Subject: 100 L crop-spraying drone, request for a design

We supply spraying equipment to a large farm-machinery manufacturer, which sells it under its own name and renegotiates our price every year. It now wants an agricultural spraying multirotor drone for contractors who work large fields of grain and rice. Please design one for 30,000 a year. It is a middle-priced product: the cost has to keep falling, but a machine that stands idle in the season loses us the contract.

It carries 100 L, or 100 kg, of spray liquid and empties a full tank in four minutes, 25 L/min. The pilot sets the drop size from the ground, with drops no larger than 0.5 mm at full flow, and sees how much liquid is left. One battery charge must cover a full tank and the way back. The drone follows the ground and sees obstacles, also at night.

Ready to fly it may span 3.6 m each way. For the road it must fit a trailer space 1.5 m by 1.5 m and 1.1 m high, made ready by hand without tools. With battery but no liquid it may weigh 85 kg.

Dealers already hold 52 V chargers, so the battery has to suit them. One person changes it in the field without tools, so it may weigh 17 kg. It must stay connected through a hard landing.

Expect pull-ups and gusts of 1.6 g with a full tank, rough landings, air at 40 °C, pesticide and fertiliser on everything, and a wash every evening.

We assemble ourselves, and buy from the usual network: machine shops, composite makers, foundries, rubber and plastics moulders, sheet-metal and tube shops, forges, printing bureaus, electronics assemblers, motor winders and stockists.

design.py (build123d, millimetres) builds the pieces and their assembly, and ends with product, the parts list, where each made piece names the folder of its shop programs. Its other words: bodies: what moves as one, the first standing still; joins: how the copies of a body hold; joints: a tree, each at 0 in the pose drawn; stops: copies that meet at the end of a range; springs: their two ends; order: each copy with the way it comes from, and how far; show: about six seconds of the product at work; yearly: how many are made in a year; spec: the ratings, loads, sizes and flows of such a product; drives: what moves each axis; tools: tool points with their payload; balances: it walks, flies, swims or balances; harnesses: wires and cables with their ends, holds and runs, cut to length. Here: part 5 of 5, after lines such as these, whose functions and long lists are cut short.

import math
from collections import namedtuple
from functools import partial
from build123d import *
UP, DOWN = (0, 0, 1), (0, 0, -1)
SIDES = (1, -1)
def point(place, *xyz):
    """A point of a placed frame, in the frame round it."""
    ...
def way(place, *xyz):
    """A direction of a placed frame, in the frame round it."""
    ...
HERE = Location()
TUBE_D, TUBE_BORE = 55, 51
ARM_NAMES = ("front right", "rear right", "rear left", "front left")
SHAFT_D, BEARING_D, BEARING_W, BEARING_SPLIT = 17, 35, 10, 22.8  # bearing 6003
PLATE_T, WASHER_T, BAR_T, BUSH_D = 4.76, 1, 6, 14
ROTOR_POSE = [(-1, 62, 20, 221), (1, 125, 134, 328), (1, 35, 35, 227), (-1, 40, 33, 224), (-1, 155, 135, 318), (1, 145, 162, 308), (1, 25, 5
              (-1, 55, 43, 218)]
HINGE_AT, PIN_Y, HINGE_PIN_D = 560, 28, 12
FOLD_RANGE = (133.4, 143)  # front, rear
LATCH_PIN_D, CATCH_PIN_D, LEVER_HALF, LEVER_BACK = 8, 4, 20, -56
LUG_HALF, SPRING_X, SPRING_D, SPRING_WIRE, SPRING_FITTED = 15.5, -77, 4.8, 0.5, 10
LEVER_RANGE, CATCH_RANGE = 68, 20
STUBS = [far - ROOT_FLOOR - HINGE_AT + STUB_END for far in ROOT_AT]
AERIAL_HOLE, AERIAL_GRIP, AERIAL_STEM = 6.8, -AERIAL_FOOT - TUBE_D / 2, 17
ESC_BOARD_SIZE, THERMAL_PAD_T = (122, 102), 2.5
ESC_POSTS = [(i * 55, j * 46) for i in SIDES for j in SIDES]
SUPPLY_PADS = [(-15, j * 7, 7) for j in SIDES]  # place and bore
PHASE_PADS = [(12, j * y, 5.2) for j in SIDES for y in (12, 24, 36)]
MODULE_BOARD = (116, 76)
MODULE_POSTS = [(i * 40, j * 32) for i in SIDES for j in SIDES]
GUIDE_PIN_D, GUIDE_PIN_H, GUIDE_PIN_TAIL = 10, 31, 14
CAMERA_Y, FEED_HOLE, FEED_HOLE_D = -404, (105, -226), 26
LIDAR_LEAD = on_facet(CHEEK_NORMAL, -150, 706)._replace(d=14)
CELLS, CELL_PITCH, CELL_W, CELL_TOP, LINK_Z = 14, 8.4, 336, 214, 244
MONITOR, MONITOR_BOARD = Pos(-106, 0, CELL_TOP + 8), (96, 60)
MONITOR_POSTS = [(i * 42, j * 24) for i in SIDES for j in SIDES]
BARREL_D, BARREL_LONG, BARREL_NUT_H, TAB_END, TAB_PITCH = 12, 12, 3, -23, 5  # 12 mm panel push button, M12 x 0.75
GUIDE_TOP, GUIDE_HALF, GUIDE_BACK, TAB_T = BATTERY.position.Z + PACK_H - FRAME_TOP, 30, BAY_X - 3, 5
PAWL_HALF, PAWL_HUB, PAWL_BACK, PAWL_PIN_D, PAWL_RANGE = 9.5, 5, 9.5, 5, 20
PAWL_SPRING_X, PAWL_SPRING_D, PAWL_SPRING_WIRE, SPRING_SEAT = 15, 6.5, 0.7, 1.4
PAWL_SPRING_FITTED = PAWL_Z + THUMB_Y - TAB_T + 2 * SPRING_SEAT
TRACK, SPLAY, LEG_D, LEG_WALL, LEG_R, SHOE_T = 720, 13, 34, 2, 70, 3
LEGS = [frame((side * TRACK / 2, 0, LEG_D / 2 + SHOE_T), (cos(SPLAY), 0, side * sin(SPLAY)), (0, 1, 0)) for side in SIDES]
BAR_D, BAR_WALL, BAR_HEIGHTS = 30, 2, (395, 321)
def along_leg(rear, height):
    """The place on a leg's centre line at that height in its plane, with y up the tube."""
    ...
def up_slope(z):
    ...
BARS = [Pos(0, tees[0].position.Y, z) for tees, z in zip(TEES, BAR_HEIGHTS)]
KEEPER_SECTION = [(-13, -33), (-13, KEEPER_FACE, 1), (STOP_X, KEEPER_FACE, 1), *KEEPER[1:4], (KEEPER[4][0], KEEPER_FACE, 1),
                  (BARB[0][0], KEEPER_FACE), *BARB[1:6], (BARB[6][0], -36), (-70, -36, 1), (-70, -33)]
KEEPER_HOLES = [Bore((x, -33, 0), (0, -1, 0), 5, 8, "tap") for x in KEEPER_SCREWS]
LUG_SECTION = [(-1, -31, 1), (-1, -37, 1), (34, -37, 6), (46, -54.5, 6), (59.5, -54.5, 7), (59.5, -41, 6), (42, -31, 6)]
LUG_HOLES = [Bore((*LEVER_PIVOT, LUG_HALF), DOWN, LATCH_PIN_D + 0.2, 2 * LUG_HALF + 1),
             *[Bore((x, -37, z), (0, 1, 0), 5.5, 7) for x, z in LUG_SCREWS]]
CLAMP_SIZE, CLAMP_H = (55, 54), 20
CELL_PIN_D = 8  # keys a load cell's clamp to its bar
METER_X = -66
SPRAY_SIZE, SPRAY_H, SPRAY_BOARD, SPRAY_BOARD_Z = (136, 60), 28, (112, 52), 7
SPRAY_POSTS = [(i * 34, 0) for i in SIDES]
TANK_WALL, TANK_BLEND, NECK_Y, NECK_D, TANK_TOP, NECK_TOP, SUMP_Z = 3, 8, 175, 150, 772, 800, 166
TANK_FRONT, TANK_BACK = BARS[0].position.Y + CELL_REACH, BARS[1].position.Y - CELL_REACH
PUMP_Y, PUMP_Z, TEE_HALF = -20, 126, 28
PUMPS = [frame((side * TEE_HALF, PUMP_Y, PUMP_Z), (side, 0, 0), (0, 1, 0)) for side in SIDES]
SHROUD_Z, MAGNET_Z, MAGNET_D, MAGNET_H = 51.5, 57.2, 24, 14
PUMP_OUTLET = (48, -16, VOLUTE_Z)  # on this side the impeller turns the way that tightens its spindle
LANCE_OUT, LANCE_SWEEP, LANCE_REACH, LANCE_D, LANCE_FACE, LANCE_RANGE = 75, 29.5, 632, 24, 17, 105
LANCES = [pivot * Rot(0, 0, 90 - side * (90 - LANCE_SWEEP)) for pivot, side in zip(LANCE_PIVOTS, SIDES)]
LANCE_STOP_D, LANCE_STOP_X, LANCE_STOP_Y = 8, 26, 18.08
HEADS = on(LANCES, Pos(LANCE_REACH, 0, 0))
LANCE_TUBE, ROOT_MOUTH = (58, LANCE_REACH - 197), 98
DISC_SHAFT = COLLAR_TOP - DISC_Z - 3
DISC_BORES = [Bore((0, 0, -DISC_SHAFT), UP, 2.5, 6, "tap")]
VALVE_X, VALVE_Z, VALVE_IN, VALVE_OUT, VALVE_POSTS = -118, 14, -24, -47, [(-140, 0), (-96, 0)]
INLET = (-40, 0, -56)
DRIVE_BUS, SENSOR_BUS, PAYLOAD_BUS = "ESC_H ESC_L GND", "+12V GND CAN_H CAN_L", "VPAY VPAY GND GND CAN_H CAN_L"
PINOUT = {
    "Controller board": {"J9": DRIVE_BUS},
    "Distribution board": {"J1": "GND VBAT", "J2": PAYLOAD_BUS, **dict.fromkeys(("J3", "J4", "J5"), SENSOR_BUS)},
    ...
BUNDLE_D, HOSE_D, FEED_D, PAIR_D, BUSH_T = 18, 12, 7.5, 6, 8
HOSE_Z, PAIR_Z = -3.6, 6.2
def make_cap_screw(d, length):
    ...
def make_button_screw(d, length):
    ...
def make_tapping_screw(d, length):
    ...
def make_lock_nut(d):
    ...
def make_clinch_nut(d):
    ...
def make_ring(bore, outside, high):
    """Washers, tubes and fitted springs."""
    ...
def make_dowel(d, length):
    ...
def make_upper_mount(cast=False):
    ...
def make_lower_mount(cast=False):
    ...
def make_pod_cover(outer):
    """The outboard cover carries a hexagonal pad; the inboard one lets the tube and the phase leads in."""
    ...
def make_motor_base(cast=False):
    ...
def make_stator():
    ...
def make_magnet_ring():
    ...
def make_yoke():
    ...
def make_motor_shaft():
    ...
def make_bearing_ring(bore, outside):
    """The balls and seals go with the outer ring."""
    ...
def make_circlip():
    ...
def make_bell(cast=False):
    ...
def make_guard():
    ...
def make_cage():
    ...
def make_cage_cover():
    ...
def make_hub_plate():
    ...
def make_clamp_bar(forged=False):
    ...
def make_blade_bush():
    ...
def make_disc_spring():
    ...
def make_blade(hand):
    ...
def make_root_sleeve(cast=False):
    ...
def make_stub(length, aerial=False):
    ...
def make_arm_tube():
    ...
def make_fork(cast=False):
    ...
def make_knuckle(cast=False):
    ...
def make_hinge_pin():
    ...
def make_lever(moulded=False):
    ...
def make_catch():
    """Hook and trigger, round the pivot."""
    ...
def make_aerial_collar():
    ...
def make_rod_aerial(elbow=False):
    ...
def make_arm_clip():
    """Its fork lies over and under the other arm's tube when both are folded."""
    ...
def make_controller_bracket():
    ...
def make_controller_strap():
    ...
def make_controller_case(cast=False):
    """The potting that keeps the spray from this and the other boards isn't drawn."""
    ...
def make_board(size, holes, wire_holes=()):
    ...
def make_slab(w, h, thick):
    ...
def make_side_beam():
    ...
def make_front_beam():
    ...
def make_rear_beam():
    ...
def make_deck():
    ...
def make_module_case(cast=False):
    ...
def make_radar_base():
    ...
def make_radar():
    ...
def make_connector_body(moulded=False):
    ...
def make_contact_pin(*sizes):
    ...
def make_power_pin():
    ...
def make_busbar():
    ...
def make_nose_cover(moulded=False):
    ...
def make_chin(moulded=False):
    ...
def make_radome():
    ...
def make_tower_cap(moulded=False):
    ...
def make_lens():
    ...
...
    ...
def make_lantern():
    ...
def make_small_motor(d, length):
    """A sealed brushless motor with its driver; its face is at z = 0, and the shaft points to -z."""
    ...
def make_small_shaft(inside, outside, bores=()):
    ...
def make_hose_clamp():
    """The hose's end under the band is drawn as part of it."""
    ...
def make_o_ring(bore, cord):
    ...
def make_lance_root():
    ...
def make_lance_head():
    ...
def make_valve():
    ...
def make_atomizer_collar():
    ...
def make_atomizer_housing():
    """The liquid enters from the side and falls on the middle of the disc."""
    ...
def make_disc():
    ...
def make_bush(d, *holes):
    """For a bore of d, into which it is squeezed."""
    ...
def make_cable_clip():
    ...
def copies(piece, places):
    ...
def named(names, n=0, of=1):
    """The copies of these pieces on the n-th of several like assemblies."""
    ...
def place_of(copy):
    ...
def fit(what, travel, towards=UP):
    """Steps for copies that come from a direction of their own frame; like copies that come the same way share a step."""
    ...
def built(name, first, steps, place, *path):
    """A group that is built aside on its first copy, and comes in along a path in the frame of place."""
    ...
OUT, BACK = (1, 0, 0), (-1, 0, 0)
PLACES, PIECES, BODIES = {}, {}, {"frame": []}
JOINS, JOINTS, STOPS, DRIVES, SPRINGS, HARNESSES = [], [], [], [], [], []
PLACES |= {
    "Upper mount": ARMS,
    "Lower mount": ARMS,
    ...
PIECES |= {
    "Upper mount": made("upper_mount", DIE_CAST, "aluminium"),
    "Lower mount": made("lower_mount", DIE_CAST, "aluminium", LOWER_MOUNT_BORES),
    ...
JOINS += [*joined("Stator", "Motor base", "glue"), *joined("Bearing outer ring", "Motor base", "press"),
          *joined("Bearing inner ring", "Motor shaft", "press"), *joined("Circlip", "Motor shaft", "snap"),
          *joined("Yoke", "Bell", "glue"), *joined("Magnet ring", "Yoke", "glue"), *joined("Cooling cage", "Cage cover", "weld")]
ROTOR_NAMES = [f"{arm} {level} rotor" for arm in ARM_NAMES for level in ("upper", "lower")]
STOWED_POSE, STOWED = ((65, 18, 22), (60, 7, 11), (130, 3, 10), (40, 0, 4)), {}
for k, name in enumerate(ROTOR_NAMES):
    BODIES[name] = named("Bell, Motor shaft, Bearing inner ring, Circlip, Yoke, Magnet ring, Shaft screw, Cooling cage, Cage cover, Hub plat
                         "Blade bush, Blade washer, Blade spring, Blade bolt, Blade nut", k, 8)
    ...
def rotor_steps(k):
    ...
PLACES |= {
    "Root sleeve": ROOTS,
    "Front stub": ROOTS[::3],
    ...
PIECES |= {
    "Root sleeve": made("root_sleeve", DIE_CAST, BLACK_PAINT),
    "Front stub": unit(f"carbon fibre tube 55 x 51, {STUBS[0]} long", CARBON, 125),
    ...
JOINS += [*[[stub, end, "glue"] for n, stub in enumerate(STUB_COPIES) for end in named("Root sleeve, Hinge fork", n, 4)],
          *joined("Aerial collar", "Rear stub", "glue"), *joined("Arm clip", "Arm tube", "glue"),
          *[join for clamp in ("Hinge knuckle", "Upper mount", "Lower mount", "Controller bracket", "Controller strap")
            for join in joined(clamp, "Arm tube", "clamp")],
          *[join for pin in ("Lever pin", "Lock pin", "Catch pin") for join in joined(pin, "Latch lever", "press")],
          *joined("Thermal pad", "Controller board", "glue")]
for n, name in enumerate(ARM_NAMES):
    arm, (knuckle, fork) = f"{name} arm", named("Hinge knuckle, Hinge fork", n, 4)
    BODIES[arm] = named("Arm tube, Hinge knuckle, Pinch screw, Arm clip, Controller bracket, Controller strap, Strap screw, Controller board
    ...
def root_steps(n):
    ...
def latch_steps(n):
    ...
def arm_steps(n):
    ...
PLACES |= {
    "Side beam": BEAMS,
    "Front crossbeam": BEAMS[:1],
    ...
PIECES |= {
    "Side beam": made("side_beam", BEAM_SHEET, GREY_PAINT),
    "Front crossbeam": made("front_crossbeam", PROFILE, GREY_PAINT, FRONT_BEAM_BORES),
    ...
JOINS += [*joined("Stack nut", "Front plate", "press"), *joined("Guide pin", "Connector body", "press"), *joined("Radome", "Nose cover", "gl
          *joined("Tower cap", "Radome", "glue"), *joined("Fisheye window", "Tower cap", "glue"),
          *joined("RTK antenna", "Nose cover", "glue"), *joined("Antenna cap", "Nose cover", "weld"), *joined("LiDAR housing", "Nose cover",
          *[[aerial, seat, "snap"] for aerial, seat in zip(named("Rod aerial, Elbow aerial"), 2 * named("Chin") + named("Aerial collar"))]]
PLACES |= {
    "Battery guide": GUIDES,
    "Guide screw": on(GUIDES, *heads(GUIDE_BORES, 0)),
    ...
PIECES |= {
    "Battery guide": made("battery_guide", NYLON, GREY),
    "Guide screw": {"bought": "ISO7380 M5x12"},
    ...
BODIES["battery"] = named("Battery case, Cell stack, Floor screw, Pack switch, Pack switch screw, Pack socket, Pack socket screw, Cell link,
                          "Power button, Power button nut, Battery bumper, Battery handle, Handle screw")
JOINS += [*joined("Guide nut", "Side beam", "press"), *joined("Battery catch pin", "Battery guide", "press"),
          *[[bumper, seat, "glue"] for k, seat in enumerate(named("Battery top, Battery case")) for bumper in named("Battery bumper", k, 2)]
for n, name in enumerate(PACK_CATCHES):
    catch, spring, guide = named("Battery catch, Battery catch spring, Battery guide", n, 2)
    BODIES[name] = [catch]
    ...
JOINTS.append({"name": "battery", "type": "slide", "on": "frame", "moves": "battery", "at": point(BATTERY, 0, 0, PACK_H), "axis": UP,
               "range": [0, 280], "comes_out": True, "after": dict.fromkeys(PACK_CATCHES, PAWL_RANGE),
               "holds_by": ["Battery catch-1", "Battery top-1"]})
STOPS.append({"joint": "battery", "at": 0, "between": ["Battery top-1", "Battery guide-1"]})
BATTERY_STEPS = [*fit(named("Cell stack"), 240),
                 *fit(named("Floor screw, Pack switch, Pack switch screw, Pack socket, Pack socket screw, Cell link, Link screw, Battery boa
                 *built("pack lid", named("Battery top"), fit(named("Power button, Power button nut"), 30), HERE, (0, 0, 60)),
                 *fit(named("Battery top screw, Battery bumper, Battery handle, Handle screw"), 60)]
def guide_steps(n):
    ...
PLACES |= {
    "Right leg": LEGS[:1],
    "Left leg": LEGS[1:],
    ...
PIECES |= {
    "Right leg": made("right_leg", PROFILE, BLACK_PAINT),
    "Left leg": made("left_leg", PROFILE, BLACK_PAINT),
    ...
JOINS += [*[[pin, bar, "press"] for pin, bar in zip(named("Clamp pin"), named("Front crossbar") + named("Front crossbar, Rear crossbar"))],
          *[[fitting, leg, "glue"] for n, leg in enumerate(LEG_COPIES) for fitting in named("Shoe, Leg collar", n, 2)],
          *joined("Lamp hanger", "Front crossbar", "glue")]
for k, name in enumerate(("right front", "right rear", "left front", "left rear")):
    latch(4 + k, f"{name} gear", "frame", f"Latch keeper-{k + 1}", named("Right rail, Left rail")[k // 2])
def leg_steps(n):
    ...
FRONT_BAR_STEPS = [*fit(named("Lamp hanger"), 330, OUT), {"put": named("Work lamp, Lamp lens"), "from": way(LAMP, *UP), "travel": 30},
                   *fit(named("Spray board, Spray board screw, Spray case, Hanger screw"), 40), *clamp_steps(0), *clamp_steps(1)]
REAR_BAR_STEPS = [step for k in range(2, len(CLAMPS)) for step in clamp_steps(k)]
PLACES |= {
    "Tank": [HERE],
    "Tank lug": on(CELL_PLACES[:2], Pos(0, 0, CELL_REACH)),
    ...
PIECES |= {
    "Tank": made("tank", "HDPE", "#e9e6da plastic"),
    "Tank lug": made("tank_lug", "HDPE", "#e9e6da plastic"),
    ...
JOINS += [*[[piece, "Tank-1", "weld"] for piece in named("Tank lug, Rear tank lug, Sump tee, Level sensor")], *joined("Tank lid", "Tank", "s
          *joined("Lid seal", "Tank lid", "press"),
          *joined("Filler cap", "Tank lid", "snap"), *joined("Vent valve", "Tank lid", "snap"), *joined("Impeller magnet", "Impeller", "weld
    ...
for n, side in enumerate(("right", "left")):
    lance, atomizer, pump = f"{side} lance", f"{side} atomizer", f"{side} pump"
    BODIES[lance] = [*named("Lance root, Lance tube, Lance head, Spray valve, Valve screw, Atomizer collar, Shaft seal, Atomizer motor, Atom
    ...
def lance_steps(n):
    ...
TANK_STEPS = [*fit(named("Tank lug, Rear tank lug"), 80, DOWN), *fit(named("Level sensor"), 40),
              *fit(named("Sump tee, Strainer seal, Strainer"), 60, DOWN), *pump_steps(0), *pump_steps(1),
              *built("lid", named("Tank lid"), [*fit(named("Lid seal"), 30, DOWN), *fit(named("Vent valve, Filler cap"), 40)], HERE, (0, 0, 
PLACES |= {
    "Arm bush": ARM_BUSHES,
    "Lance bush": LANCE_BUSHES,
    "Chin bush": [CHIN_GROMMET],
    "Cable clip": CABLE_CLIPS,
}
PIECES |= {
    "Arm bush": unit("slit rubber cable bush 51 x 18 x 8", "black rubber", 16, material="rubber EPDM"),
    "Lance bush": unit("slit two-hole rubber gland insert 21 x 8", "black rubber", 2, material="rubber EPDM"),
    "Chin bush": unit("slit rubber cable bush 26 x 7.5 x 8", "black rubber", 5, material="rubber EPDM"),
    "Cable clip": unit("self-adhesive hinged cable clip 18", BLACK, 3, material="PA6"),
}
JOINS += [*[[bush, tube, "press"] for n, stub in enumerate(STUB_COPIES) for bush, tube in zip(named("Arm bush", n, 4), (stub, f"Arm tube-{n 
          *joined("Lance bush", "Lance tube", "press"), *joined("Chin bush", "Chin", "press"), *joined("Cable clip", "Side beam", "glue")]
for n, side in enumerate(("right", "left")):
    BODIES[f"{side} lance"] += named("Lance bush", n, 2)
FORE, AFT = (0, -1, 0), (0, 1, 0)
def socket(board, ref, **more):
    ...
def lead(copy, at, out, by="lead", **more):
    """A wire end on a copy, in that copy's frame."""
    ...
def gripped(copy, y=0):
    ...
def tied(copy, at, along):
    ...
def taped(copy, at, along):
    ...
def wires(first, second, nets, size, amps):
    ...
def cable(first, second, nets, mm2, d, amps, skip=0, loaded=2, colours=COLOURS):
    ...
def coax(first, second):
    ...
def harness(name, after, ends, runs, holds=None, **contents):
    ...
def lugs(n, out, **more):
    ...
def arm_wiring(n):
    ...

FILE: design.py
def nose_wiring():
    harness("Distribution feed", "Distribution board-1", lugs(4, (0.6, -0.8, 0)) | {"inlet": socket("Distribution", 1)},
            [[pole, 160, (88, -300, 690), "inlet"] for pole in ("plus", "minus")],
            wires=[["VBAT", "plus.1", "inlet.2", "AWG16 silicone red", 12], ["GND", "minus.1", "inlet.1", "AWG16 silicone black", 12]])
    for name, after, source, unit_end, length, amps, *via in (
            ("Avionics link", "Avionics board-1", socket("Distribution", 5), socket("Avionics", 5), 45, 1.5),
            ("Radio link", "Radio board-1", socket("Avionics", 6), socket("Radio", 1), 45, 1.2),
            ("Radar lead", "@radar", socket("Radio", 2), lead("Tower radar-1", (-43, 0, 0), DOWN), 100, 1, (-74, -350, 738)),
            ("Camera lead", "@chin", socket("Distribution", 3), lead("Chin camera-1", (0, 0, 0), UP), 260, 0.4, (-30, -350, 645), (-62, -264, 660),
             (-80, -305, 674)),
            ("LiDAR lead", "@nose", socket("Distribution", 4), lead("LiDAR-1", (-3, 0, 0), DOWN), 170, 0.6, LIDAR_LEAD.at)):
        harness(name, after, {"a": source, "b": unit_end}, [{"via": ["b", length, *via, "a"], "cover": "twisted"}],
                wires=wires("a", "b", SENSOR_BUS, "AWG24", amps))
    for n, (side, name) in enumerate(zip(SIDES, ("Right", "Left"))):
        for kind, after, aerial, ref, length, *via in (("RTK", "@nose", lead(f"RTK antenna-{n + 1}", (0, 0, 0), DOWN), 3, 215,
                                                        (side * 140, -250, 762), (side * 90, -305, 730)),
                                                       ("front", "@chin", lead(f"Rod aerial-{n + 1}", (0, 0, AERIAL_STEM), UP), 4, 165,
                                                        (side * 112, -275, 685), (side * 90, -322, 716))):
            harness(f"{name} {kind} aerial", after, {"aerial": aerial, "radio": socket("Radio", ref + 3 * n, exit=(side, 0, 0))},
                    [["aerial", length, *via, "radio"]], cables=[coax("aerial", "radio")])


def payload_wiring():
    bar, leg = BARS[0].position, LEGS[0] * along_leg(0, up_slope(480))
    holds = {"chin": gripped("Chin bush-1"),
             "leg": tied("Right leg-1", point(leg, -(LEG_D + FEED_D) / 2, 0, 0), way(leg, *AFT)) | {"after": "@airframe"},
             "bar": tied("Front crossbar-1", (183, bar.Y - (BAR_D + FEED_D) / 2, bar.Z), OUT) | {"after": "@airframe"}}
    harness("Payload feed", "@chin", {"source": socket("Distribution", 2), "spray": socket("Spray", 1, after="@airframe")},
            [["source", 180, (104, -320, 674), (105, -255, 668), "chin", 245, (135, -232, 592), (185, -245, 575), (192, -258, 525), "leg", 145,
              (235, -312, 410), "bar", 195, (140, -325, 345), (105, -328, 295), "spray"]],
            holds,
            cables=[cable("source", "spray", PAYLOAD_BUS, 0.75, FEED_D, 5.5, loaded=4, colours=("red", "brown", "black", "grey", "white", "blue"))])
    tapes = {f"tape{k}": taped("Tank-1", at, along)
             for k, (at, along) in enumerate((((0, -30, 524.6), AFT), ((0, -190, 521.8), AFT), ((0, TANK_FRONT - 1.9, 475), UP),
                                              ((0, TANK_FRONT - 1.9, 390), UP)))}
    harness("Level lead", "@front bar", {"sensor": lead("Level sensor-1", (0, -15, 4), FORE), "spray": socket("Spray", 3)},
            [["sensor", 85, "tape0", 161, "tape1", 86, (0, TANK_FRONT + 1, 518), "tape2", 86, "tape3", 170, (-55, -275, 335), (-76, -300, 310),
              "spray"]], tapes, cables=[cable("spray", "sensor", PINOUT["Spray board"]["J3"], 0.14, 3.5, 0.05)])
    harness("Lamp lead", "Spray board-1", {"lamp": lead("Work lamp-1", (18, -23, 20), FORE), "spray": socket("Spray", 2)}, [["lamp", 30, "spray"]],
            wires=wires("spray", "lamp", "VPAY LAMP", "AWG26", 0.8))

def side_wiring(n):
    """The cables and hoses on one side of the sump."""
    side, name, nets, bar = SIDES[n], ("Right", "Left")[n], PINOUT["Spray board"], BARS[1].position
    cell, motor, housing, radar, valve, spinner, atomizer = (f"{piece}-{n + 1}"
        for piece in ("Load cell", "Pump motor", "Pump housing", "Small radar", "Spray valve", "Atomizer motor", "Atomizer housing"))
    (inner, outer), fitted = named("Lance bush", n, 2), f"@lance {n + 1}"
    harness(f"{name} load cell", "Clamp screw-8", {"cell": lead(cell, (-side * 27, 0, CLAMP_H + 6), (-side, 0, 0)), "spray": socket("Spray", 4 + n)},
            [["cell", 115, (side * 55, -285, 365), "spray"]],
            cables=[cable("spray", "cell", nets[f"J{4 + n}"], 0.14, 3.9, 0.05)])
    middle = lead("Flow meter-1", (0, 26, CLAMP_H + 8), AFT) if n else lead("Load cell-3", (27, 0, CLAMP_H + 6), OUT)
    ends = {"a": socket("Spray", 7 + n), "b": socket("Spray", 11 + 2 * n, keyed="by length"), "c": socket("Spray", 6 + 6 * n, keyed="by length"),
            "pump": lead(motor, (25, 0, 11), OUT), "radar": lead(radar, (side * 41.5, 0, CLAMP_H + 8), (side, 0, 0)), "sensor": middle}
    holds = {"gather": {"at": (side * 25, -282, 218), "along": (0, 0.7, -0.7)}, "sump": taped("Tank-1", (side * 55, PUMP_Y, SUMP_Z - 4.5), AFT),
             "fork": {"at": (side * 125, 175, 240), "along": (side * 0.5, 0.6, 0.6)}}
    runs = [*[[plug, 53, "gather"] for plug in "abc"],
            {"via": ["gather", 286, (side * 62, -130, 158), (side * 62, -70, 157), "sump", 238, (side * 62, 60, 168), "fork"], "cover": "braid"},
            ["sump", 165, (side * 92, 55, PUMP_Z), "pump"], ["fork", (145, 100)[n], "sensor"], ["fork", (150, 175)[n], "radar"]]
    harness(f"{name} loom", fitted, ends, runs, holds,
            cables=[cable("a", "pump", nets[f"J{7 + n}"], 0.34, 4.6, 2.9), cable("b", "radar", SENSOR_BUS, 0.14, 3.9, 0.3),
                    cable("c", "sensor", nets[f"J{6 + 6 * n}"], 0.14, 3.9, 0.1)])
    ends = {"spray": socket("Spray", 9 + n, fitted_in_place=True),
            "valve": lead(valve, (VALVE_X - 15, 0, -36.5), BACK, "JST PH 2", row=way(HEADS[n], *AFT)), "disc": lead(spinner, (-15.5, 0, 15), BACK)}
    holds = {"sump": taped("Tank-1", (side * 80, -72, SUMP_Z - 3), AFT),
             "bar": tied("Rear crossbar-1", (side * 212, bar.Y, bar.Z - (BAR_D + PAIR_D) / 2), OUT),
             "inner": gripped(inner, PAIR_Z), "outer": gripped(outer, PAIR_Z)}
    runs = [["spray", 285, (side * 58, -280, 222), (side * 82, -140, 168), "sump", 425, (side * 68, PUMP_Y, 161), (side * 85, 60, 172),
             (side * 160, 195, 270), "bar", 232,
             (side * 295, bar.Y - 28, 314), point(LANCES[n], 0, 0, 0), "inner", 370, "outer"],
            ["outer", 80, point(HEADS[n], -168, 11, -8), "valve"], ["outer", 195, point(HEADS[n], VALVE_X, -15.5, 0), "disc"]]
    harness(f"{name} lance leads", fitted, ends, runs, holds,
            cables=[cable("spray", "disc", f"VPAY GND DISC{n}", 0.22, 3.6, 1.9), cable("spray", "valve", f"VPAY VALVE{n}", 0.14, 3, 0.2, skip=3)])
    port = partial(lead, by="fitting")
    for stage, start, finish, run, holds in (
            ("pump", port(housing, PUMP_OUTLET, OUT), port("Flow meter-1", (side * 45 - METER_X, 0, CLAMP_H + 56), UP), [(290, 270)[n]], {}),
            ("lance", port("Flow meter-1", (side * 65 - METER_X, 8, CLAMP_H + 46), (side, 0, 0)), port(valve, (VALVE_X - 18, 0, VALVE_IN), BACK),
             [376, (side * 215, bar.Y - 22, 285), (side * 298, bar.Y - 24, 302), point(LANCES[n], 0, 0, -10), "inner", 369, "outer", 66],
             {"inner": gripped(inner, HOSE_Z), "outer": gripped(outer, HOSE_Z)}),
            ("atomizer", port(valve, (VALVE_X + 17, 0, VALVE_OUT), OUT), port(atomizer, INLET, BACK), [67], {})):
        harness(f"{name} {stage} hose", fitted, {"in": start, "out": finish}, [["in", *run, "out"]], holds,
                cables=[{"kind": "black PU hose, 9 bore", "d": HOSE_D, "from": "in", "to": "out"}])


# Pack, 52 V, 460 A in loaded hover: busbars -> four controller boards, 115 A each -> two motors each, 87 A a phase; commands come from the avionics board on the drive bus.
# VPAY, 52 V, fused 15 A on the distribution board -> two cores and contacts a pole -> spray board -> pumps, atomizers (each with its own driver and a speed signal), valves and lamp (low-side switches).
# +12V, 3 A from the distribution board -> avionics and radio boards, tower radar, LiDAR, camera; 1 A from the spray board -> small radars, flow meter; all on the sensor bus.
# +3V3 is made on each board, and feeds the load cells and the level sensor. At the power button or at a fault the battery board opens the pack's switch, which cuts all drives.
for n in range(4):
    arm_wiring(n)
nose_wiring()
payload_wiring()
for n in range(2):
    side_wiring(n)
for name, ref, far, length in (("Balance lead", 1, lead("Cell stack-1", (-106, -50, CELL_TOP), UP, row=OUT, pitch=2), 25),
                               ("Switch lead", 2, lead("Pack switch-1", (2, 0, CELL_TOP + 12), BACK, "JST PH 5", row=AFT), 60),
                               ("Button lead", 3, lead("Power button-1", (0, 0, TAB_END), DOWN, "solder", row=AFT, pitch=TAB_PITCH), 125)):
    harness(name, "Battery board-1", {"board": socket("Battery", ref), "far": far}, [["board", length, "far"]],
            wires=wires("board", "far", PINOUT["Battery board"][f"J{ref}"], "AWG26", 0.05))


# Order of assembly
LIDAR_STEPS = [{"put": named("LiDAR, LiDAR dome"), "from": BACK, "travel": 20}, *fit(named("Sensor screw", 0, 2), 70)]
NOSE_STEPS = [*built("side scanner", named("LiDAR housing"), LIDAR_STEPS, HERE, (-100, -100, 0)), *fit(named("RTK antenna, Antenna cap"), 40)]
FRAME_STEPS = [
    *fit(named("Front crossbeam, Rear crossbeam"), 90, BACK), *fit(["Side beam-2"], 90, OUT), *fit(named("Beam screw, Guide nut"), 20),
    *fit(named("Latch keeper"), 30, FORE), *fit(named("Keeper screw"), 90),
    *[step for n in range(4) for step in root_steps(n)], *fit(named("Root bolt"), 100), *fit(named("Front plate"), 30, DOWN),
    *fit(named("Root nut, Stack nut"), 20),
    *built("connector", named("Connector body"), [*fit(named("Busbar"), 20, DOWN), *fit(named("Guide pin, Power pin"), 60)], HERE, (0, 0, 40)),
    *fit(named("Connector screw"), 60),
    *[step for k, board in enumerate(named("Distribution board, Avionics board, Radio board"))
      for step in fit([*named("Module case", k, 3), board, *named("Module board screw", k, 3)], 140)],
    *fit(named("Elbow aerial"), 30, DOWN), *fit(named("Cable clip"), 50, BACK),
]
COVER_STEPS = [
    *fit(named("Terminal screw"), 40),
    *built("chin", named("Chin"), [*fit(["Chin camera-1", "Chin bush-1", *named("Rod aerial")], 30, DOWN),
                                   *fit(named("Sensor screw", 1, 2), 60)], HERE, (0, 0, -60)), *fit(named("Chin screw"), 100),
    *built("radar", named("Radar base"), fit(named("Tower radar, Radar screw"), 75), HERE, (0, 0, 80)), *fit(named("Stack screw"), 80),
    *built("nose", named("Nose cover"), NOSE_STEPS, HERE, (0, -5, 14), (0, 0, 300)), *fit(named("Nose screw, Cover screw"), 60),
    *fit(named("Radome"), 180),
    *built("cap", named("Tower cap"), fit(named("Fisheye window"), 20), HERE, (0, 0, 30)), *guide_steps(0), *guide_steps(1),
    *fit(named("Guide screw"), 30),
]
ORDER = [
    {"put": named("Tank")}, *TANK_STEPS,
    *built("front bar", named("Front crossbar"), FRONT_BAR_STEPS, HERE, (0, -80, 0)),
    *built("rear bar", named("Rear crossbar"), REAR_BAR_STEPS, HERE, (0, 300, 0)), *leg_steps(0), *leg_steps(1),
    *fit(named("Crossbar bolt"), 50), *[{"put": [nut], "path": [way(place_of(nut), 0, 0, 16), (SIDES[k % 2] * 150, 0, 0)]}
                                        for k, nut in enumerate(named("Crossbar nut"))],
    *lance_steps(0), *lance_steps(1),
    *built("airframe", ["Side beam-1"], [*FRAME_STEPS, *[step for n in range(4) for step in arm_steps(n)], *COVER_STEPS], HERE, (0, 0, 480)),
    *[step for n in range(4, 8) for step in latch_steps(n)],
    *[step for k in range(8) for step in rotor_steps(k)],
    *built("pack", named("Battery case"), BATTERY_STEPS, HERE, (0, 0, 460)),  # its ears push the catches aside, and these snap back over them
]

# The liquid's way from the tank's outlet through the strainer to each pump's hose
FLOWS = [{"of": "water", "bar": 2, "in": (0, PUMP_Y, SUMP_Z - 2), "out": point(pump, PUMP_OUTLET[0] - 2, *PUMP_OUTLET[1:]), "bore": 6}
         for pump in PUMPS]

# At 1.6 g with a full tank: an upper rotor's thrust, and the liquid
LOADS = [{"on": "Hub plate-3", "newtons": 410, "way": UP}, {"on": "Tank-1", "newtons": 1600, "way": DOWN}]
# On the rebound from a hard landing: the pack against its catches
LOADS.append({"on": "Battery top-1", "newtons": 600, "way": UP})

TURNS = {name: 1440 * pose[0] * SIDES[k % 2] for k, (name, pose) in enumerate(zip(ROTOR_NAMES, ROTOR_POSE))}
SHOW = [
    {"move": {**TURNS, **{f"{side} {drive}": turn for side in ("right", "left") for drive, turn in (("pump", 2880), ("atomizer", -2880))}},
     "seconds": 3, "steady": True},
    {"move": {name: angle + TURNS.get(name, 0) for name, angle in STOWED.items()}, "seconds": 0.7},
    {"move": {f"{arm} catch": CATCH_RANGE for arm in ARM_NAMES}, "seconds": 0.2},
    {"move": {f"{arm} latch": LEVER_RANGE for arm in ARM_NAMES}, "seconds": 0.4},
    {"move": {"front right arm": FOLD_RANGE[0], "front left arm": FOLD_RANGE[0], "right lance": LANCE_RANGE, "left lance": LANCE_RANGE},
     "seconds": 1},
    {"move": {"rear right arm": FOLD_RANGE[1], "rear left arm": FOLD_RANGE[1]}, "seconds": 0.9},
]


if __name__ == "__main__":
    assembly = Compound(children=[
        *copies(make_upper_mount(), PLACES["Upper mount"]),  # Upper mount
        *copies(make_lower_mount(), PLACES["Lower mount"]),  # Lower mount
        *copies(make_pod_cover(True), PLACES["Outer pod cover"]),  # Outer pod cover
        *copies(make_pod_cover(False), PLACES["Inner pod cover"]),  # Inner pod cover
        *copies(make_cap_screw(3, 8), PLACES["Pod screw"]),  # Pod screw
        *copies(make_guard(), PLACES["Motor guard"]),  # Motor guard
        *copies(make_motor_base(), PLACES["Motor base"]),  # Motor base
        *copies(make_cap_screw(6, 60), PLACES["Mount bolt"]),  # Mount bolt
        *copies(make_cap_screw(6, 16), PLACES["Base screw"]),  # Base screw
        *copies(make_stator(), PLACES["Stator"]),  # Stator
        *copies(make_bearing_ring(BEARING_SPLIT + 0.1, BEARING_D), PLACES["Bearing outer ring"]),  # Bearing outer ring
        *copies(make_bearing_ring(SHAFT_D, BEARING_SPLIT), PLACES["Bearing inner ring"]),  # Bearing inner ring
        *copies(make_motor_shaft(), PLACES["Motor shaft"]),  # Motor shaft
        *copies(make_circlip(), PLACES["Circlip"]),  # Circlip
        *copies(make_bell(), PLACES["Bell"]),  # Bell
        *copies(make_yoke(), PLACES["Yoke"]),  # Yoke
        *copies(make_magnet_ring(), PLACES["Magnet ring"]),  # Magnet ring
        *copies(make_cap_screw(8, 16), PLACES["Shaft screw"]),  # Shaft screw
        *copies(make_cage(), PLACES["Cooling cage"]),  # Cooling cage
        *copies(make_cage_cover(), PLACES["Cage cover"]),  # Cage cover
        *copies(make_hub_plate(), PLACES["Hub plate"]),  # Hub plate
        *copies(make_clamp_bar(), PLACES["Clamp bar"]),  # Clamp bar
        *copies(make_button_screw(6, 40), PLACES["Bar screw"]),  # Bar screw
        *copies(make_button_screw(6, 16), PLACES["Hub screw"]),  # Hub screw
        *copies(make_blade_bush(), PLACES["Blade bush"]),  # Blade bush
        *copies(make_ring(BUSH_D + 0.3, 40, WASHER_T), PLACES["Blade washer"]),  # Blade washer
        *copies(make_disc_spring(), PLACES["Blade spring"]),  # Blade spring
        *copies(make_cap_screw(8, 40), PLACES["Blade bolt"]),  # Blade bolt
        *copies(make_lock_nut(8), PLACES["Blade nut"]),  # Blade nut
        *copies(make_blade(1), PLACES["Rotor blade CCW"]),  # Rotor blade CCW
        *copies(make_blade(-1), PLACES["Rotor blade CW"]),  # Rotor blade CW
        *copies(make_root_sleeve(), PLACES["Root sleeve"]),  # Root sleeve
        *copies(make_stub(STUBS[0]), PLACES["Front stub"]),  # Front stub
        *copies(make_stub(STUBS[1], aerial=True), PLACES["Rear stub"]),  # Rear stub
        *copies(make_aerial_collar(), PLACES["Aerial collar"]),  # Aerial collar
        *copies(make_fork(), PLACES["Hinge fork"]),  # Hinge fork
        *copies(make_knuckle(), PLACES["Hinge knuckle"]),  # Hinge knuckle
        *copies(make_hinge_pin(), PLACES["Hinge pin"]),  # Hinge pin
        *copies(make_ring(HINGE_PIN_D + 0.2, 24, 0.95), PLACES["Hinge spacer"]),  # Hinge spacer
        *copies(make_ring(6.4, 18, 1.6), PLACES["Hinge washer"]),  # Hinge washer
        *copies(make_button_screw(6, 12), PLACES["Hinge screw"]),  # Hinge screw
        *copies(make_cap_screw(5, 20), PLACES["Pinch screw"]),  # Pinch screw
        *copies(make_arm_tube(), PLACES["Arm tube"]),  # Arm tube
        *copies(make_lever(), PLACES["Latch lever"]),  # Latch lever
        *copies(make_dowel(LATCH_PIN_D, 2 * LEVER_HALF), PLACES["Lever pin"]),  # Lever pin
        *copies(make_dowel(LATCH_PIN_D, 2 * LEVER_HALF), PLACES["Lock pin"]),  # Lock pin
        *copies(make_dowel(CATCH_PIN_D, 2 * LEVER_HALF), PLACES["Catch pin"]),  # Catch pin
        *copies(make_catch(), PLACES["Safety catch"]),  # Safety catch
        *copies(make_ring(SPRING_D - 2 * SPRING_WIRE, SPRING_D, SPRING_FITTED), PLACES["Catch spring"]),  # Catch spring
        *copies(make_arm_clip(), PLACES["Arm clip"]),  # Arm clip
        *copies(make_controller_bracket(), PLACES["Controller bracket"]),  # Controller bracket
        *copies(make_controller_strap(), PLACES["Controller strap"]),  # Controller strap
        *copies(make_tapping_screw(4.2, 16), PLACES["Strap screw"]),  # Strap screw
        *copies(make_board(ESC_BOARD_SIZE, ESC_POSTS, SUPPLY_PADS + PHASE_PADS), PLACES["Controller board"]),  # Controller board
        *copies(make_tapping_screw(2.9, 9.5), PLACES["Controller board screw"]),  # Controller board screw
        *copies(make_slab(58, 84, THERMAL_PAD_T), PLACES["Thermal pad"]),  # Thermal pad
        *copies(make_controller_case(), PLACES["Controller case"]),  # Controller case
        *copies(make_button_screw(4, 12), PLACES["Controller case screw"]),  # Controller case screw
        *copies(make_side_beam(), PLACES["Side beam"]),  # Side beam
        *copies(make_front_beam(), PLACES["Front crossbeam"]),  # Front crossbeam
        *copies(make_rear_beam(), PLACES["Rear crossbeam"]),  # Rear crossbeam
        *copies(make_button_screw(5, 10), PLACES["Beam screw"]),  # Beam screw
        *copies(make_cap_screw(6, 100), PLACES["Root bolt"]),  # Root bolt
        *copies(make_lock_nut(6), PLACES["Root nut"]),  # Root nut
        *copies(make_deck(), PLACES["Front plate"]),  # Front plate
        *copies(make_clinch_nut(4), PLACES["Stack nut"]),  # Stack nut
        *copies(make_module_case(), PLACES["Module case"]),  # Module case
        *copies(make_board(MODULE_BOARD, MODULE_POSTS), PLACES["Distribution board"]),  # Distribution board
        *copies(make_board(MODULE_BOARD, MODULE_POSTS), PLACES["Avionics board"]),  # Avionics board
        *copies(make_board(MODULE_BOARD, MODULE_POSTS), PLACES["Radio board"]),  # Radio board
        *copies(make_button_screw(3, 6), PLACES["Module board screw"]),  # Module board screw
        *copies(make_radar_base(), PLACES["Radar base"]),  # Radar base
        *copies(make_cap_screw(4, 75), PLACES["Stack screw"]),  # Stack screw
        *copies(make_radar(), PLACES["Tower radar"]),  # Tower radar
        *copies(make_button_screw(4, 10), PLACES["Radar screw"]),  # Radar screw
        *copies(make_connector_body(), PLACES["Connector body"]),  # Connector body
        *copies(make_button_screw(5, 10), PLACES["Connector screw"]),  # Connector screw
        *copies(make_power_pin(), PLACES["Power pin"]),  # Power pin
        *copies(make_contact_pin(GUIDE_PIN_D, GUIDE_PIN_H, GUIDE_PIN_TAIL), PLACES["Guide pin"]),  # Guide pin
        *copies(make_busbar(), PLACES["Busbar"]),  # Busbar
        *copies(make_button_screw(6, 8), PLACES["Terminal screw"]),  # Terminal screw
        *copies(make_nose_cover(), PLACES["Nose cover"]),  # Nose cover
        *copies(make_tapping_screw(2.9, 9.5), PLACES["Nose screw"]),  # Nose screw
        *copies(make_button_screw(4, 10), PLACES["Cover screw"]),  # Cover screw
        *copies(make_chin(), PLACES["Chin"]),  # Chin
        *copies(make_tapping_screw(3.5, 13), PLACES["Chin screw"]),  # Chin screw
        *copies(make_radome(), PLACES["Radome"]),  # Radome
        *copies(make_tower_cap(), PLACES["Tower cap"]),  # Tower cap
        *copies(make_lens(), PLACES["Fisheye window"]),  # Fisheye window
        *copies(make_dowel(34, 28), PLACES["RTK antenna"]),  # RTK antenna
        *copies(make_antenna_cap(), PLACES["Antenna cap"]),  # Antenna cap
        *copies(make_rod_aerial(), PLACES["Rod aerial"]),  # Rod aerial
        *copies(make_rod_aerial(elbow=True), PLACES["Elbow aerial"]),  # Elbow aerial
        *copies(make_lidar_housing(), PLACES["LiDAR housing"]),  # LiDAR housing
        *copies(make_lidar(), PLACES["LiDAR"]),  # LiDAR
        *copies(make_lidar_dome(), PLACES["LiDAR dome"]),  # LiDAR dome
        *copies(make_chin_camera(), PLACES["Chin camera"]),  # Chin camera
        *copies(make_button_screw(3, 8), PLACES["Sensor screw"]),  # Sensor screw
        *copies(make_battery_guide(), PLACES["Battery guide"]),  # Battery guide
        *copies(make_button_screw(5, 12), PLACES["Guide screw"]),  # Guide screw
        *copies(make_clinch_nut(5), PLACES["Guide nut"]),  # Guide nut
        *copies(make_battery_catch(), PLACES["Battery catch"]),  # Battery catch
        *copies(make_dowel(PAWL_PIN_D, 2 * GUIDE_HALF), PLACES["Battery catch pin"]),  # Battery catch pin
        *copies(make_ring(PAWL_SPRING_D - 2 * PAWL_SPRING_WIRE, PAWL_SPRING_D, PAWL_SPRING_FITTED), PLACES["Battery catch spring"]),  # Battery catch spring
        *copies(make_battery_case(), PLACES["Battery case"]),  # Battery case
        *copies(make_cell_stack(), PLACES["Cell stack"]),  # Cell stack
        *copies(make_button_screw(5, 10), PLACES["Floor screw"]),  # Floor screw
        *copies(make_pack_switch(), PLACES["Pack switch"]),  # Pack switch
        *copies(make_button_screw(4, 10), PLACES["Pack switch screw"]),  # Pack switch screw
        *copies(make_pack_socket(), PLACES["Pack socket"]),  # Pack socket
        *copies(make_button_screw(4, 10), PLACES["Pack socket screw"]),  # Pack socket screw
        *copies(make_link(), PLACES["Cell link"]),  # Cell link
        *copies(make_button_screw(6, 10), PLACES["Link screw"]),  # Link screw
        *copies(make_board(MONITOR_BOARD, MONITOR_POSTS), PLACES["Battery board"]),  # Battery board
        *copies(make_button_screw(3, 6), PLACES["Battery board screw"]),  # Battery board screw
        *copies(make_battery_top(), PLACES["Battery top"]),  # Battery top
        *copies(make_power_button(), PLACES["Power button"]),  # Power button
        *copies(make_barrel_nut(), PLACES["Power button nut"]),  # Power button nut
        *copies(make_tapping_screw(3.5, 13), PLACES["Battery top screw"]),  # Battery top screw
        *copies(make_bumper(), PLACES["Battery bumper"]),  # Battery bumper
        *copies(make_battery_handle(), PLACES["Battery handle"]),  # Battery handle
        *copies(make_button_screw(6, 12), PLACES["Handle screw"]),  # Handle screw
        *copies(make_leg(0), PLACES["Right leg"]),  # Right leg
        *copies(make_leg(1), PLACES["Left leg"]),  # Left leg
        *copies(make_shoe(), PLACES["Shoe"]),  # Shoe
        *copies(make_leg_collar(), PLACES["Leg collar"]),  # Leg collar
        *copies(make_leg_socket(), PLACES["Leg socket"]),  # Leg socket
        *copies(make_front_tee(), PLACES["Front tee"]),  # Front tee
        *copies(make_rear_tee(0), PLACES["Right rear tee"]),  # Right rear tee
        *copies(make_rear_tee(1), PLACES["Left rear tee"]),  # Left rear tee
        *copies(make_button_screw(5, 55), PLACES["Leg bolt"]),  # Leg bolt
        *copies(make_lock_nut(5), PLACES["Leg nut"]),  # Leg nut
        *copies(make_crossbar(0), PLACES["Front crossbar"]),  # Front crossbar
        *copies(make_crossbar(1), PLACES["Rear crossbar"]),  # Rear crossbar
        *copies(make_tee_cap(), PLACES["Tee cap"]),  # Tee cap
        *copies(make_button_screw(5, 45), PLACES["Crossbar bolt"]),  # Crossbar bolt
        *copies(make_lock_nut(5), PLACES["Crossbar nut"]),  # Crossbar nut
        *copies(make_rail(0), PLACES["Right rail"]),  # Right rail
        *copies(make_rail(1), PLACES["Left rail"]),  # Left rail
        *copies(make_button_screw(6, 16), PLACES["Socket screw"]),  # Socket screw
        *copies(make_latch_block(KEEPER_SECTION, KEEPER_HOLES), PLACES["Latch keeper"]),  # Latch keeper
        *copies(make_button_screw(5, 10), PLACES["Keeper screw"]),  # Keeper screw
        *copies(make_latch_block(LUG_SECTION, LUG_HOLES), PLACES["Latch lug"]),  # Latch lug
        *copies(make_button_screw(5, 12), PLACES["Lug screw"]),  # Lug screw
        *copies(make_bar_clamp(), PLACES["Bar clamp"]),  # Bar clamp
        *copies(make_button_screw(4, 45), PLACES["Clamp screw"]),  # Clamp screw
        *copies(make_ring(CELL_PIN_D - 3, CELL_PIN_D + 0.08, 2 * CLAMP_H), PLACES["Clamp pin"]),  # Clamp pin
        *copies(make_load_cell(), PLACES["Load cell"]),  # Load cell

        *copies(make_flow_meter(), PLACES["Flow meter"]),  # Flow meter
        *copies(make_small_radar(), PLACES["Small radar"]),  # Small radar
        *copies(make_hanger(), PLACES["Lamp hanger"]),  # Lamp hanger
        *copies(make_lamp(), PLACES["Work lamp"]),  # Work lamp
        *copies(make_lamp_lens(), PLACES["Lamp lens"]),  # Lamp lens
        *copies(make_board(SPRAY_BOARD, SPRAY_POSTS), PLACES["Spray board"]),  # Spray board
        *copies(make_tapping_screw(2.9, 9.5), PLACES["Spray board screw"]),  # Spray board screw
        *copies(make_spray_case(), PLACES["Spray case"]),  # Spray case
        *copies(make_button_screw(4, 10), PLACES["Hanger screw"]),  # Hanger screw
        *copies(make_tank(), PLACES["Tank"]),  # Tank
        *copies(make_tank_lug(), PLACES["Tank lug"]),  # Tank lug
        *copies(make_tank_lug(rear=True), PLACES["Rear tank lug"]),  # Rear tank lug
        *copies(make_tank_lid(), PLACES["Tank lid"]),  # Tank lid
        *copies(make_ring(NECK_D - 8, NECK_D + 3.5, 3), PLACES["Lid seal"]),  # Lid seal
        *copies(make_filler_cap(), PLACES["Filler cap"]),  # Filler cap
        *copies(make_vent(), PLACES["Vent valve"]),  # Vent valve
        *copies(make_slab(20, 30, 8), PLACES["Level sensor"]),  # Level sensor
        *copies(make_sump_tee(), PLACES["Sump tee"]),  # Sump tee
        *copies(make_strainer(), PLACES["Strainer"]),  # Strainer
        *copies(make_ring(24.1, 30, 2), PLACES["Strainer seal"]),  # Strainer seal
        *copies(make_hose_clamp(), PLACES["Hose clamp"]),  # Hose clamp
        *copies(make_pump_housing(), PLACES["Pump housing"]),  # Pump housing
        *copies(make_o_ring(14, 3.5), PLACES["Inlet seal"]),  # Inlet seal
        *copies(make_o_ring(46.5, 2), PLACES["Pump seal"]),  # Pump seal
        *copies(make_pump_cup(), PLACES["Pump cup"]),  # Pump cup
        *copies(make_spindle(), PLACES["Pump spindle"]),  # Pump spindle
        *copies(make_impeller(), PLACES["Impeller"]),  # Impeller
        *copies(make_impeller_bush(), PLACES["Impeller bush"]),  # Impeller bush
        *copies(make_ring(10, MAGNET_D, MAGNET_H), PLACES["Impeller magnet"]),  # Impeller magnet
        *copies(make_drive_magnet(), PLACES["Drive magnet"]),  # Drive magnet
        *copies(make_lantern(), PLACES["Pump lantern"]),  # Pump lantern
        *copies(make_small_motor(50, 22), PLACES["Pump motor"]),  # Pump motor
        *copies(make_small_shaft(22, 15), PLACES["Pump motor shaft"]),  # Pump motor shaft
        *copies(make_cap_screw(4, 75), PLACES["Pump bolt"]),  # Pump bolt
        *copies(make_lock_nut(4), PLACES["Pump nut"]),  # Pump nut
        *copies(make_tapping_screw(3.5, 16), PLACES["Pump screw"]),  # Pump screw
        *copies(make_button_screw(3, 8), PLACES["Small motor screw"]),  # Small motor screw
        *copies(make_lance_root(), PLACES["Lance root"]),  # Lance root
        *copies(make_dowel(LANCE_STOP_D, 16), PLACES["Lance stop"]),  # Lance stop
        *copies(make_ring(8.4, 22, 0.9), PLACES["Friction washer"]),  # Friction washer
        *copies(make_button_screw(8, 30), PLACES["Lance bolt"]),  # Lance bolt
        *copies(make_lock_nut(8), PLACES["Lance nut"]),  # Lance nut
        *copies(make_ring(LANCE_D - 3, LANCE_D, LANCE_TUBE[1] - LANCE_TUBE[0]), PLACES["Lance tube"]),  # Lance tube
        *copies(make_lance_head(), PLACES["Lance head"]),  # Lance head
        *copies(make_valve(), PLACES["Spray valve"]),  # Spray valve
        *copies(make_tapping_screw(2.9, 9.5), PLACES["Valve screw"]),  # Valve screw
        *copies(make_atomizer_collar(), PLACES["Atomizer collar"]),  # Atomizer collar
        *copies(make_ring(5, 12.25, 4), PLACES["Shaft seal"]),  # Shaft seal
        *copies(make_small_motor(31, 21), PLACES["Atomizer motor"]),  # Atomizer motor
        *copies(make_small_shaft(21, DISC_SHAFT, DISC_BORES), PLACES["Atomizer shaft"]),  # Atomizer shaft
        *copies(make_atomizer_housing(), PLACES["Atomizer housing"]),  # Atomizer housing
        *copies(make_tapping_screw(2.9, 13), PLACES["Atomizer screw"]),  # Atomizer screw
        *copies(make_disc(), PLACES["Atomizer disc"]),  # Atomizer disc
        *copies(make_cap_screw(2.5, 8), PLACES["Disc screw"]),  # Disc screw
        *copies(make_bush(TUBE_BORE, (BUNDLE_D, 0)), PLACES["Arm bush"]),  # Arm bush
        *copies(make_bush(LANCE_D - 3, (HOSE_D, HOSE_Z), (PAIR_D, PAIR_Z)), PLACES["Lance bush"]),  # Lance bush
        *copies(make_bush(FEED_HOLE_D, (FEED_D, 0)), PLACES["Chin bush"]),  # Chin bush
        *copies(make_cable_clip(), PLACES["Cable clip"]),  # Cable clip
    ])

product = {
    "name": "Coaxial crop-spraying drone, 100 L",
    "yearly": 30000,
    "pieces": PIECES,
    "bodies": BODIES,
    "joins": JOINS,
    "joints": JOINTS,
    "stops": STOPS,
    "springs": SPRINGS,
    "drives": DRIVES,
    "harnesses": HARNESSES,
    "tools": [{"on": "Tank-1", "at": [0, 70, 440], "payload_kg": 100}],
    "balances": True,
    "order": ORDER,
    "show": SHOW,
    "spec": {"grams": 75000, "volts": 52, "flows": FLOWS, "loads": LOADS},
}
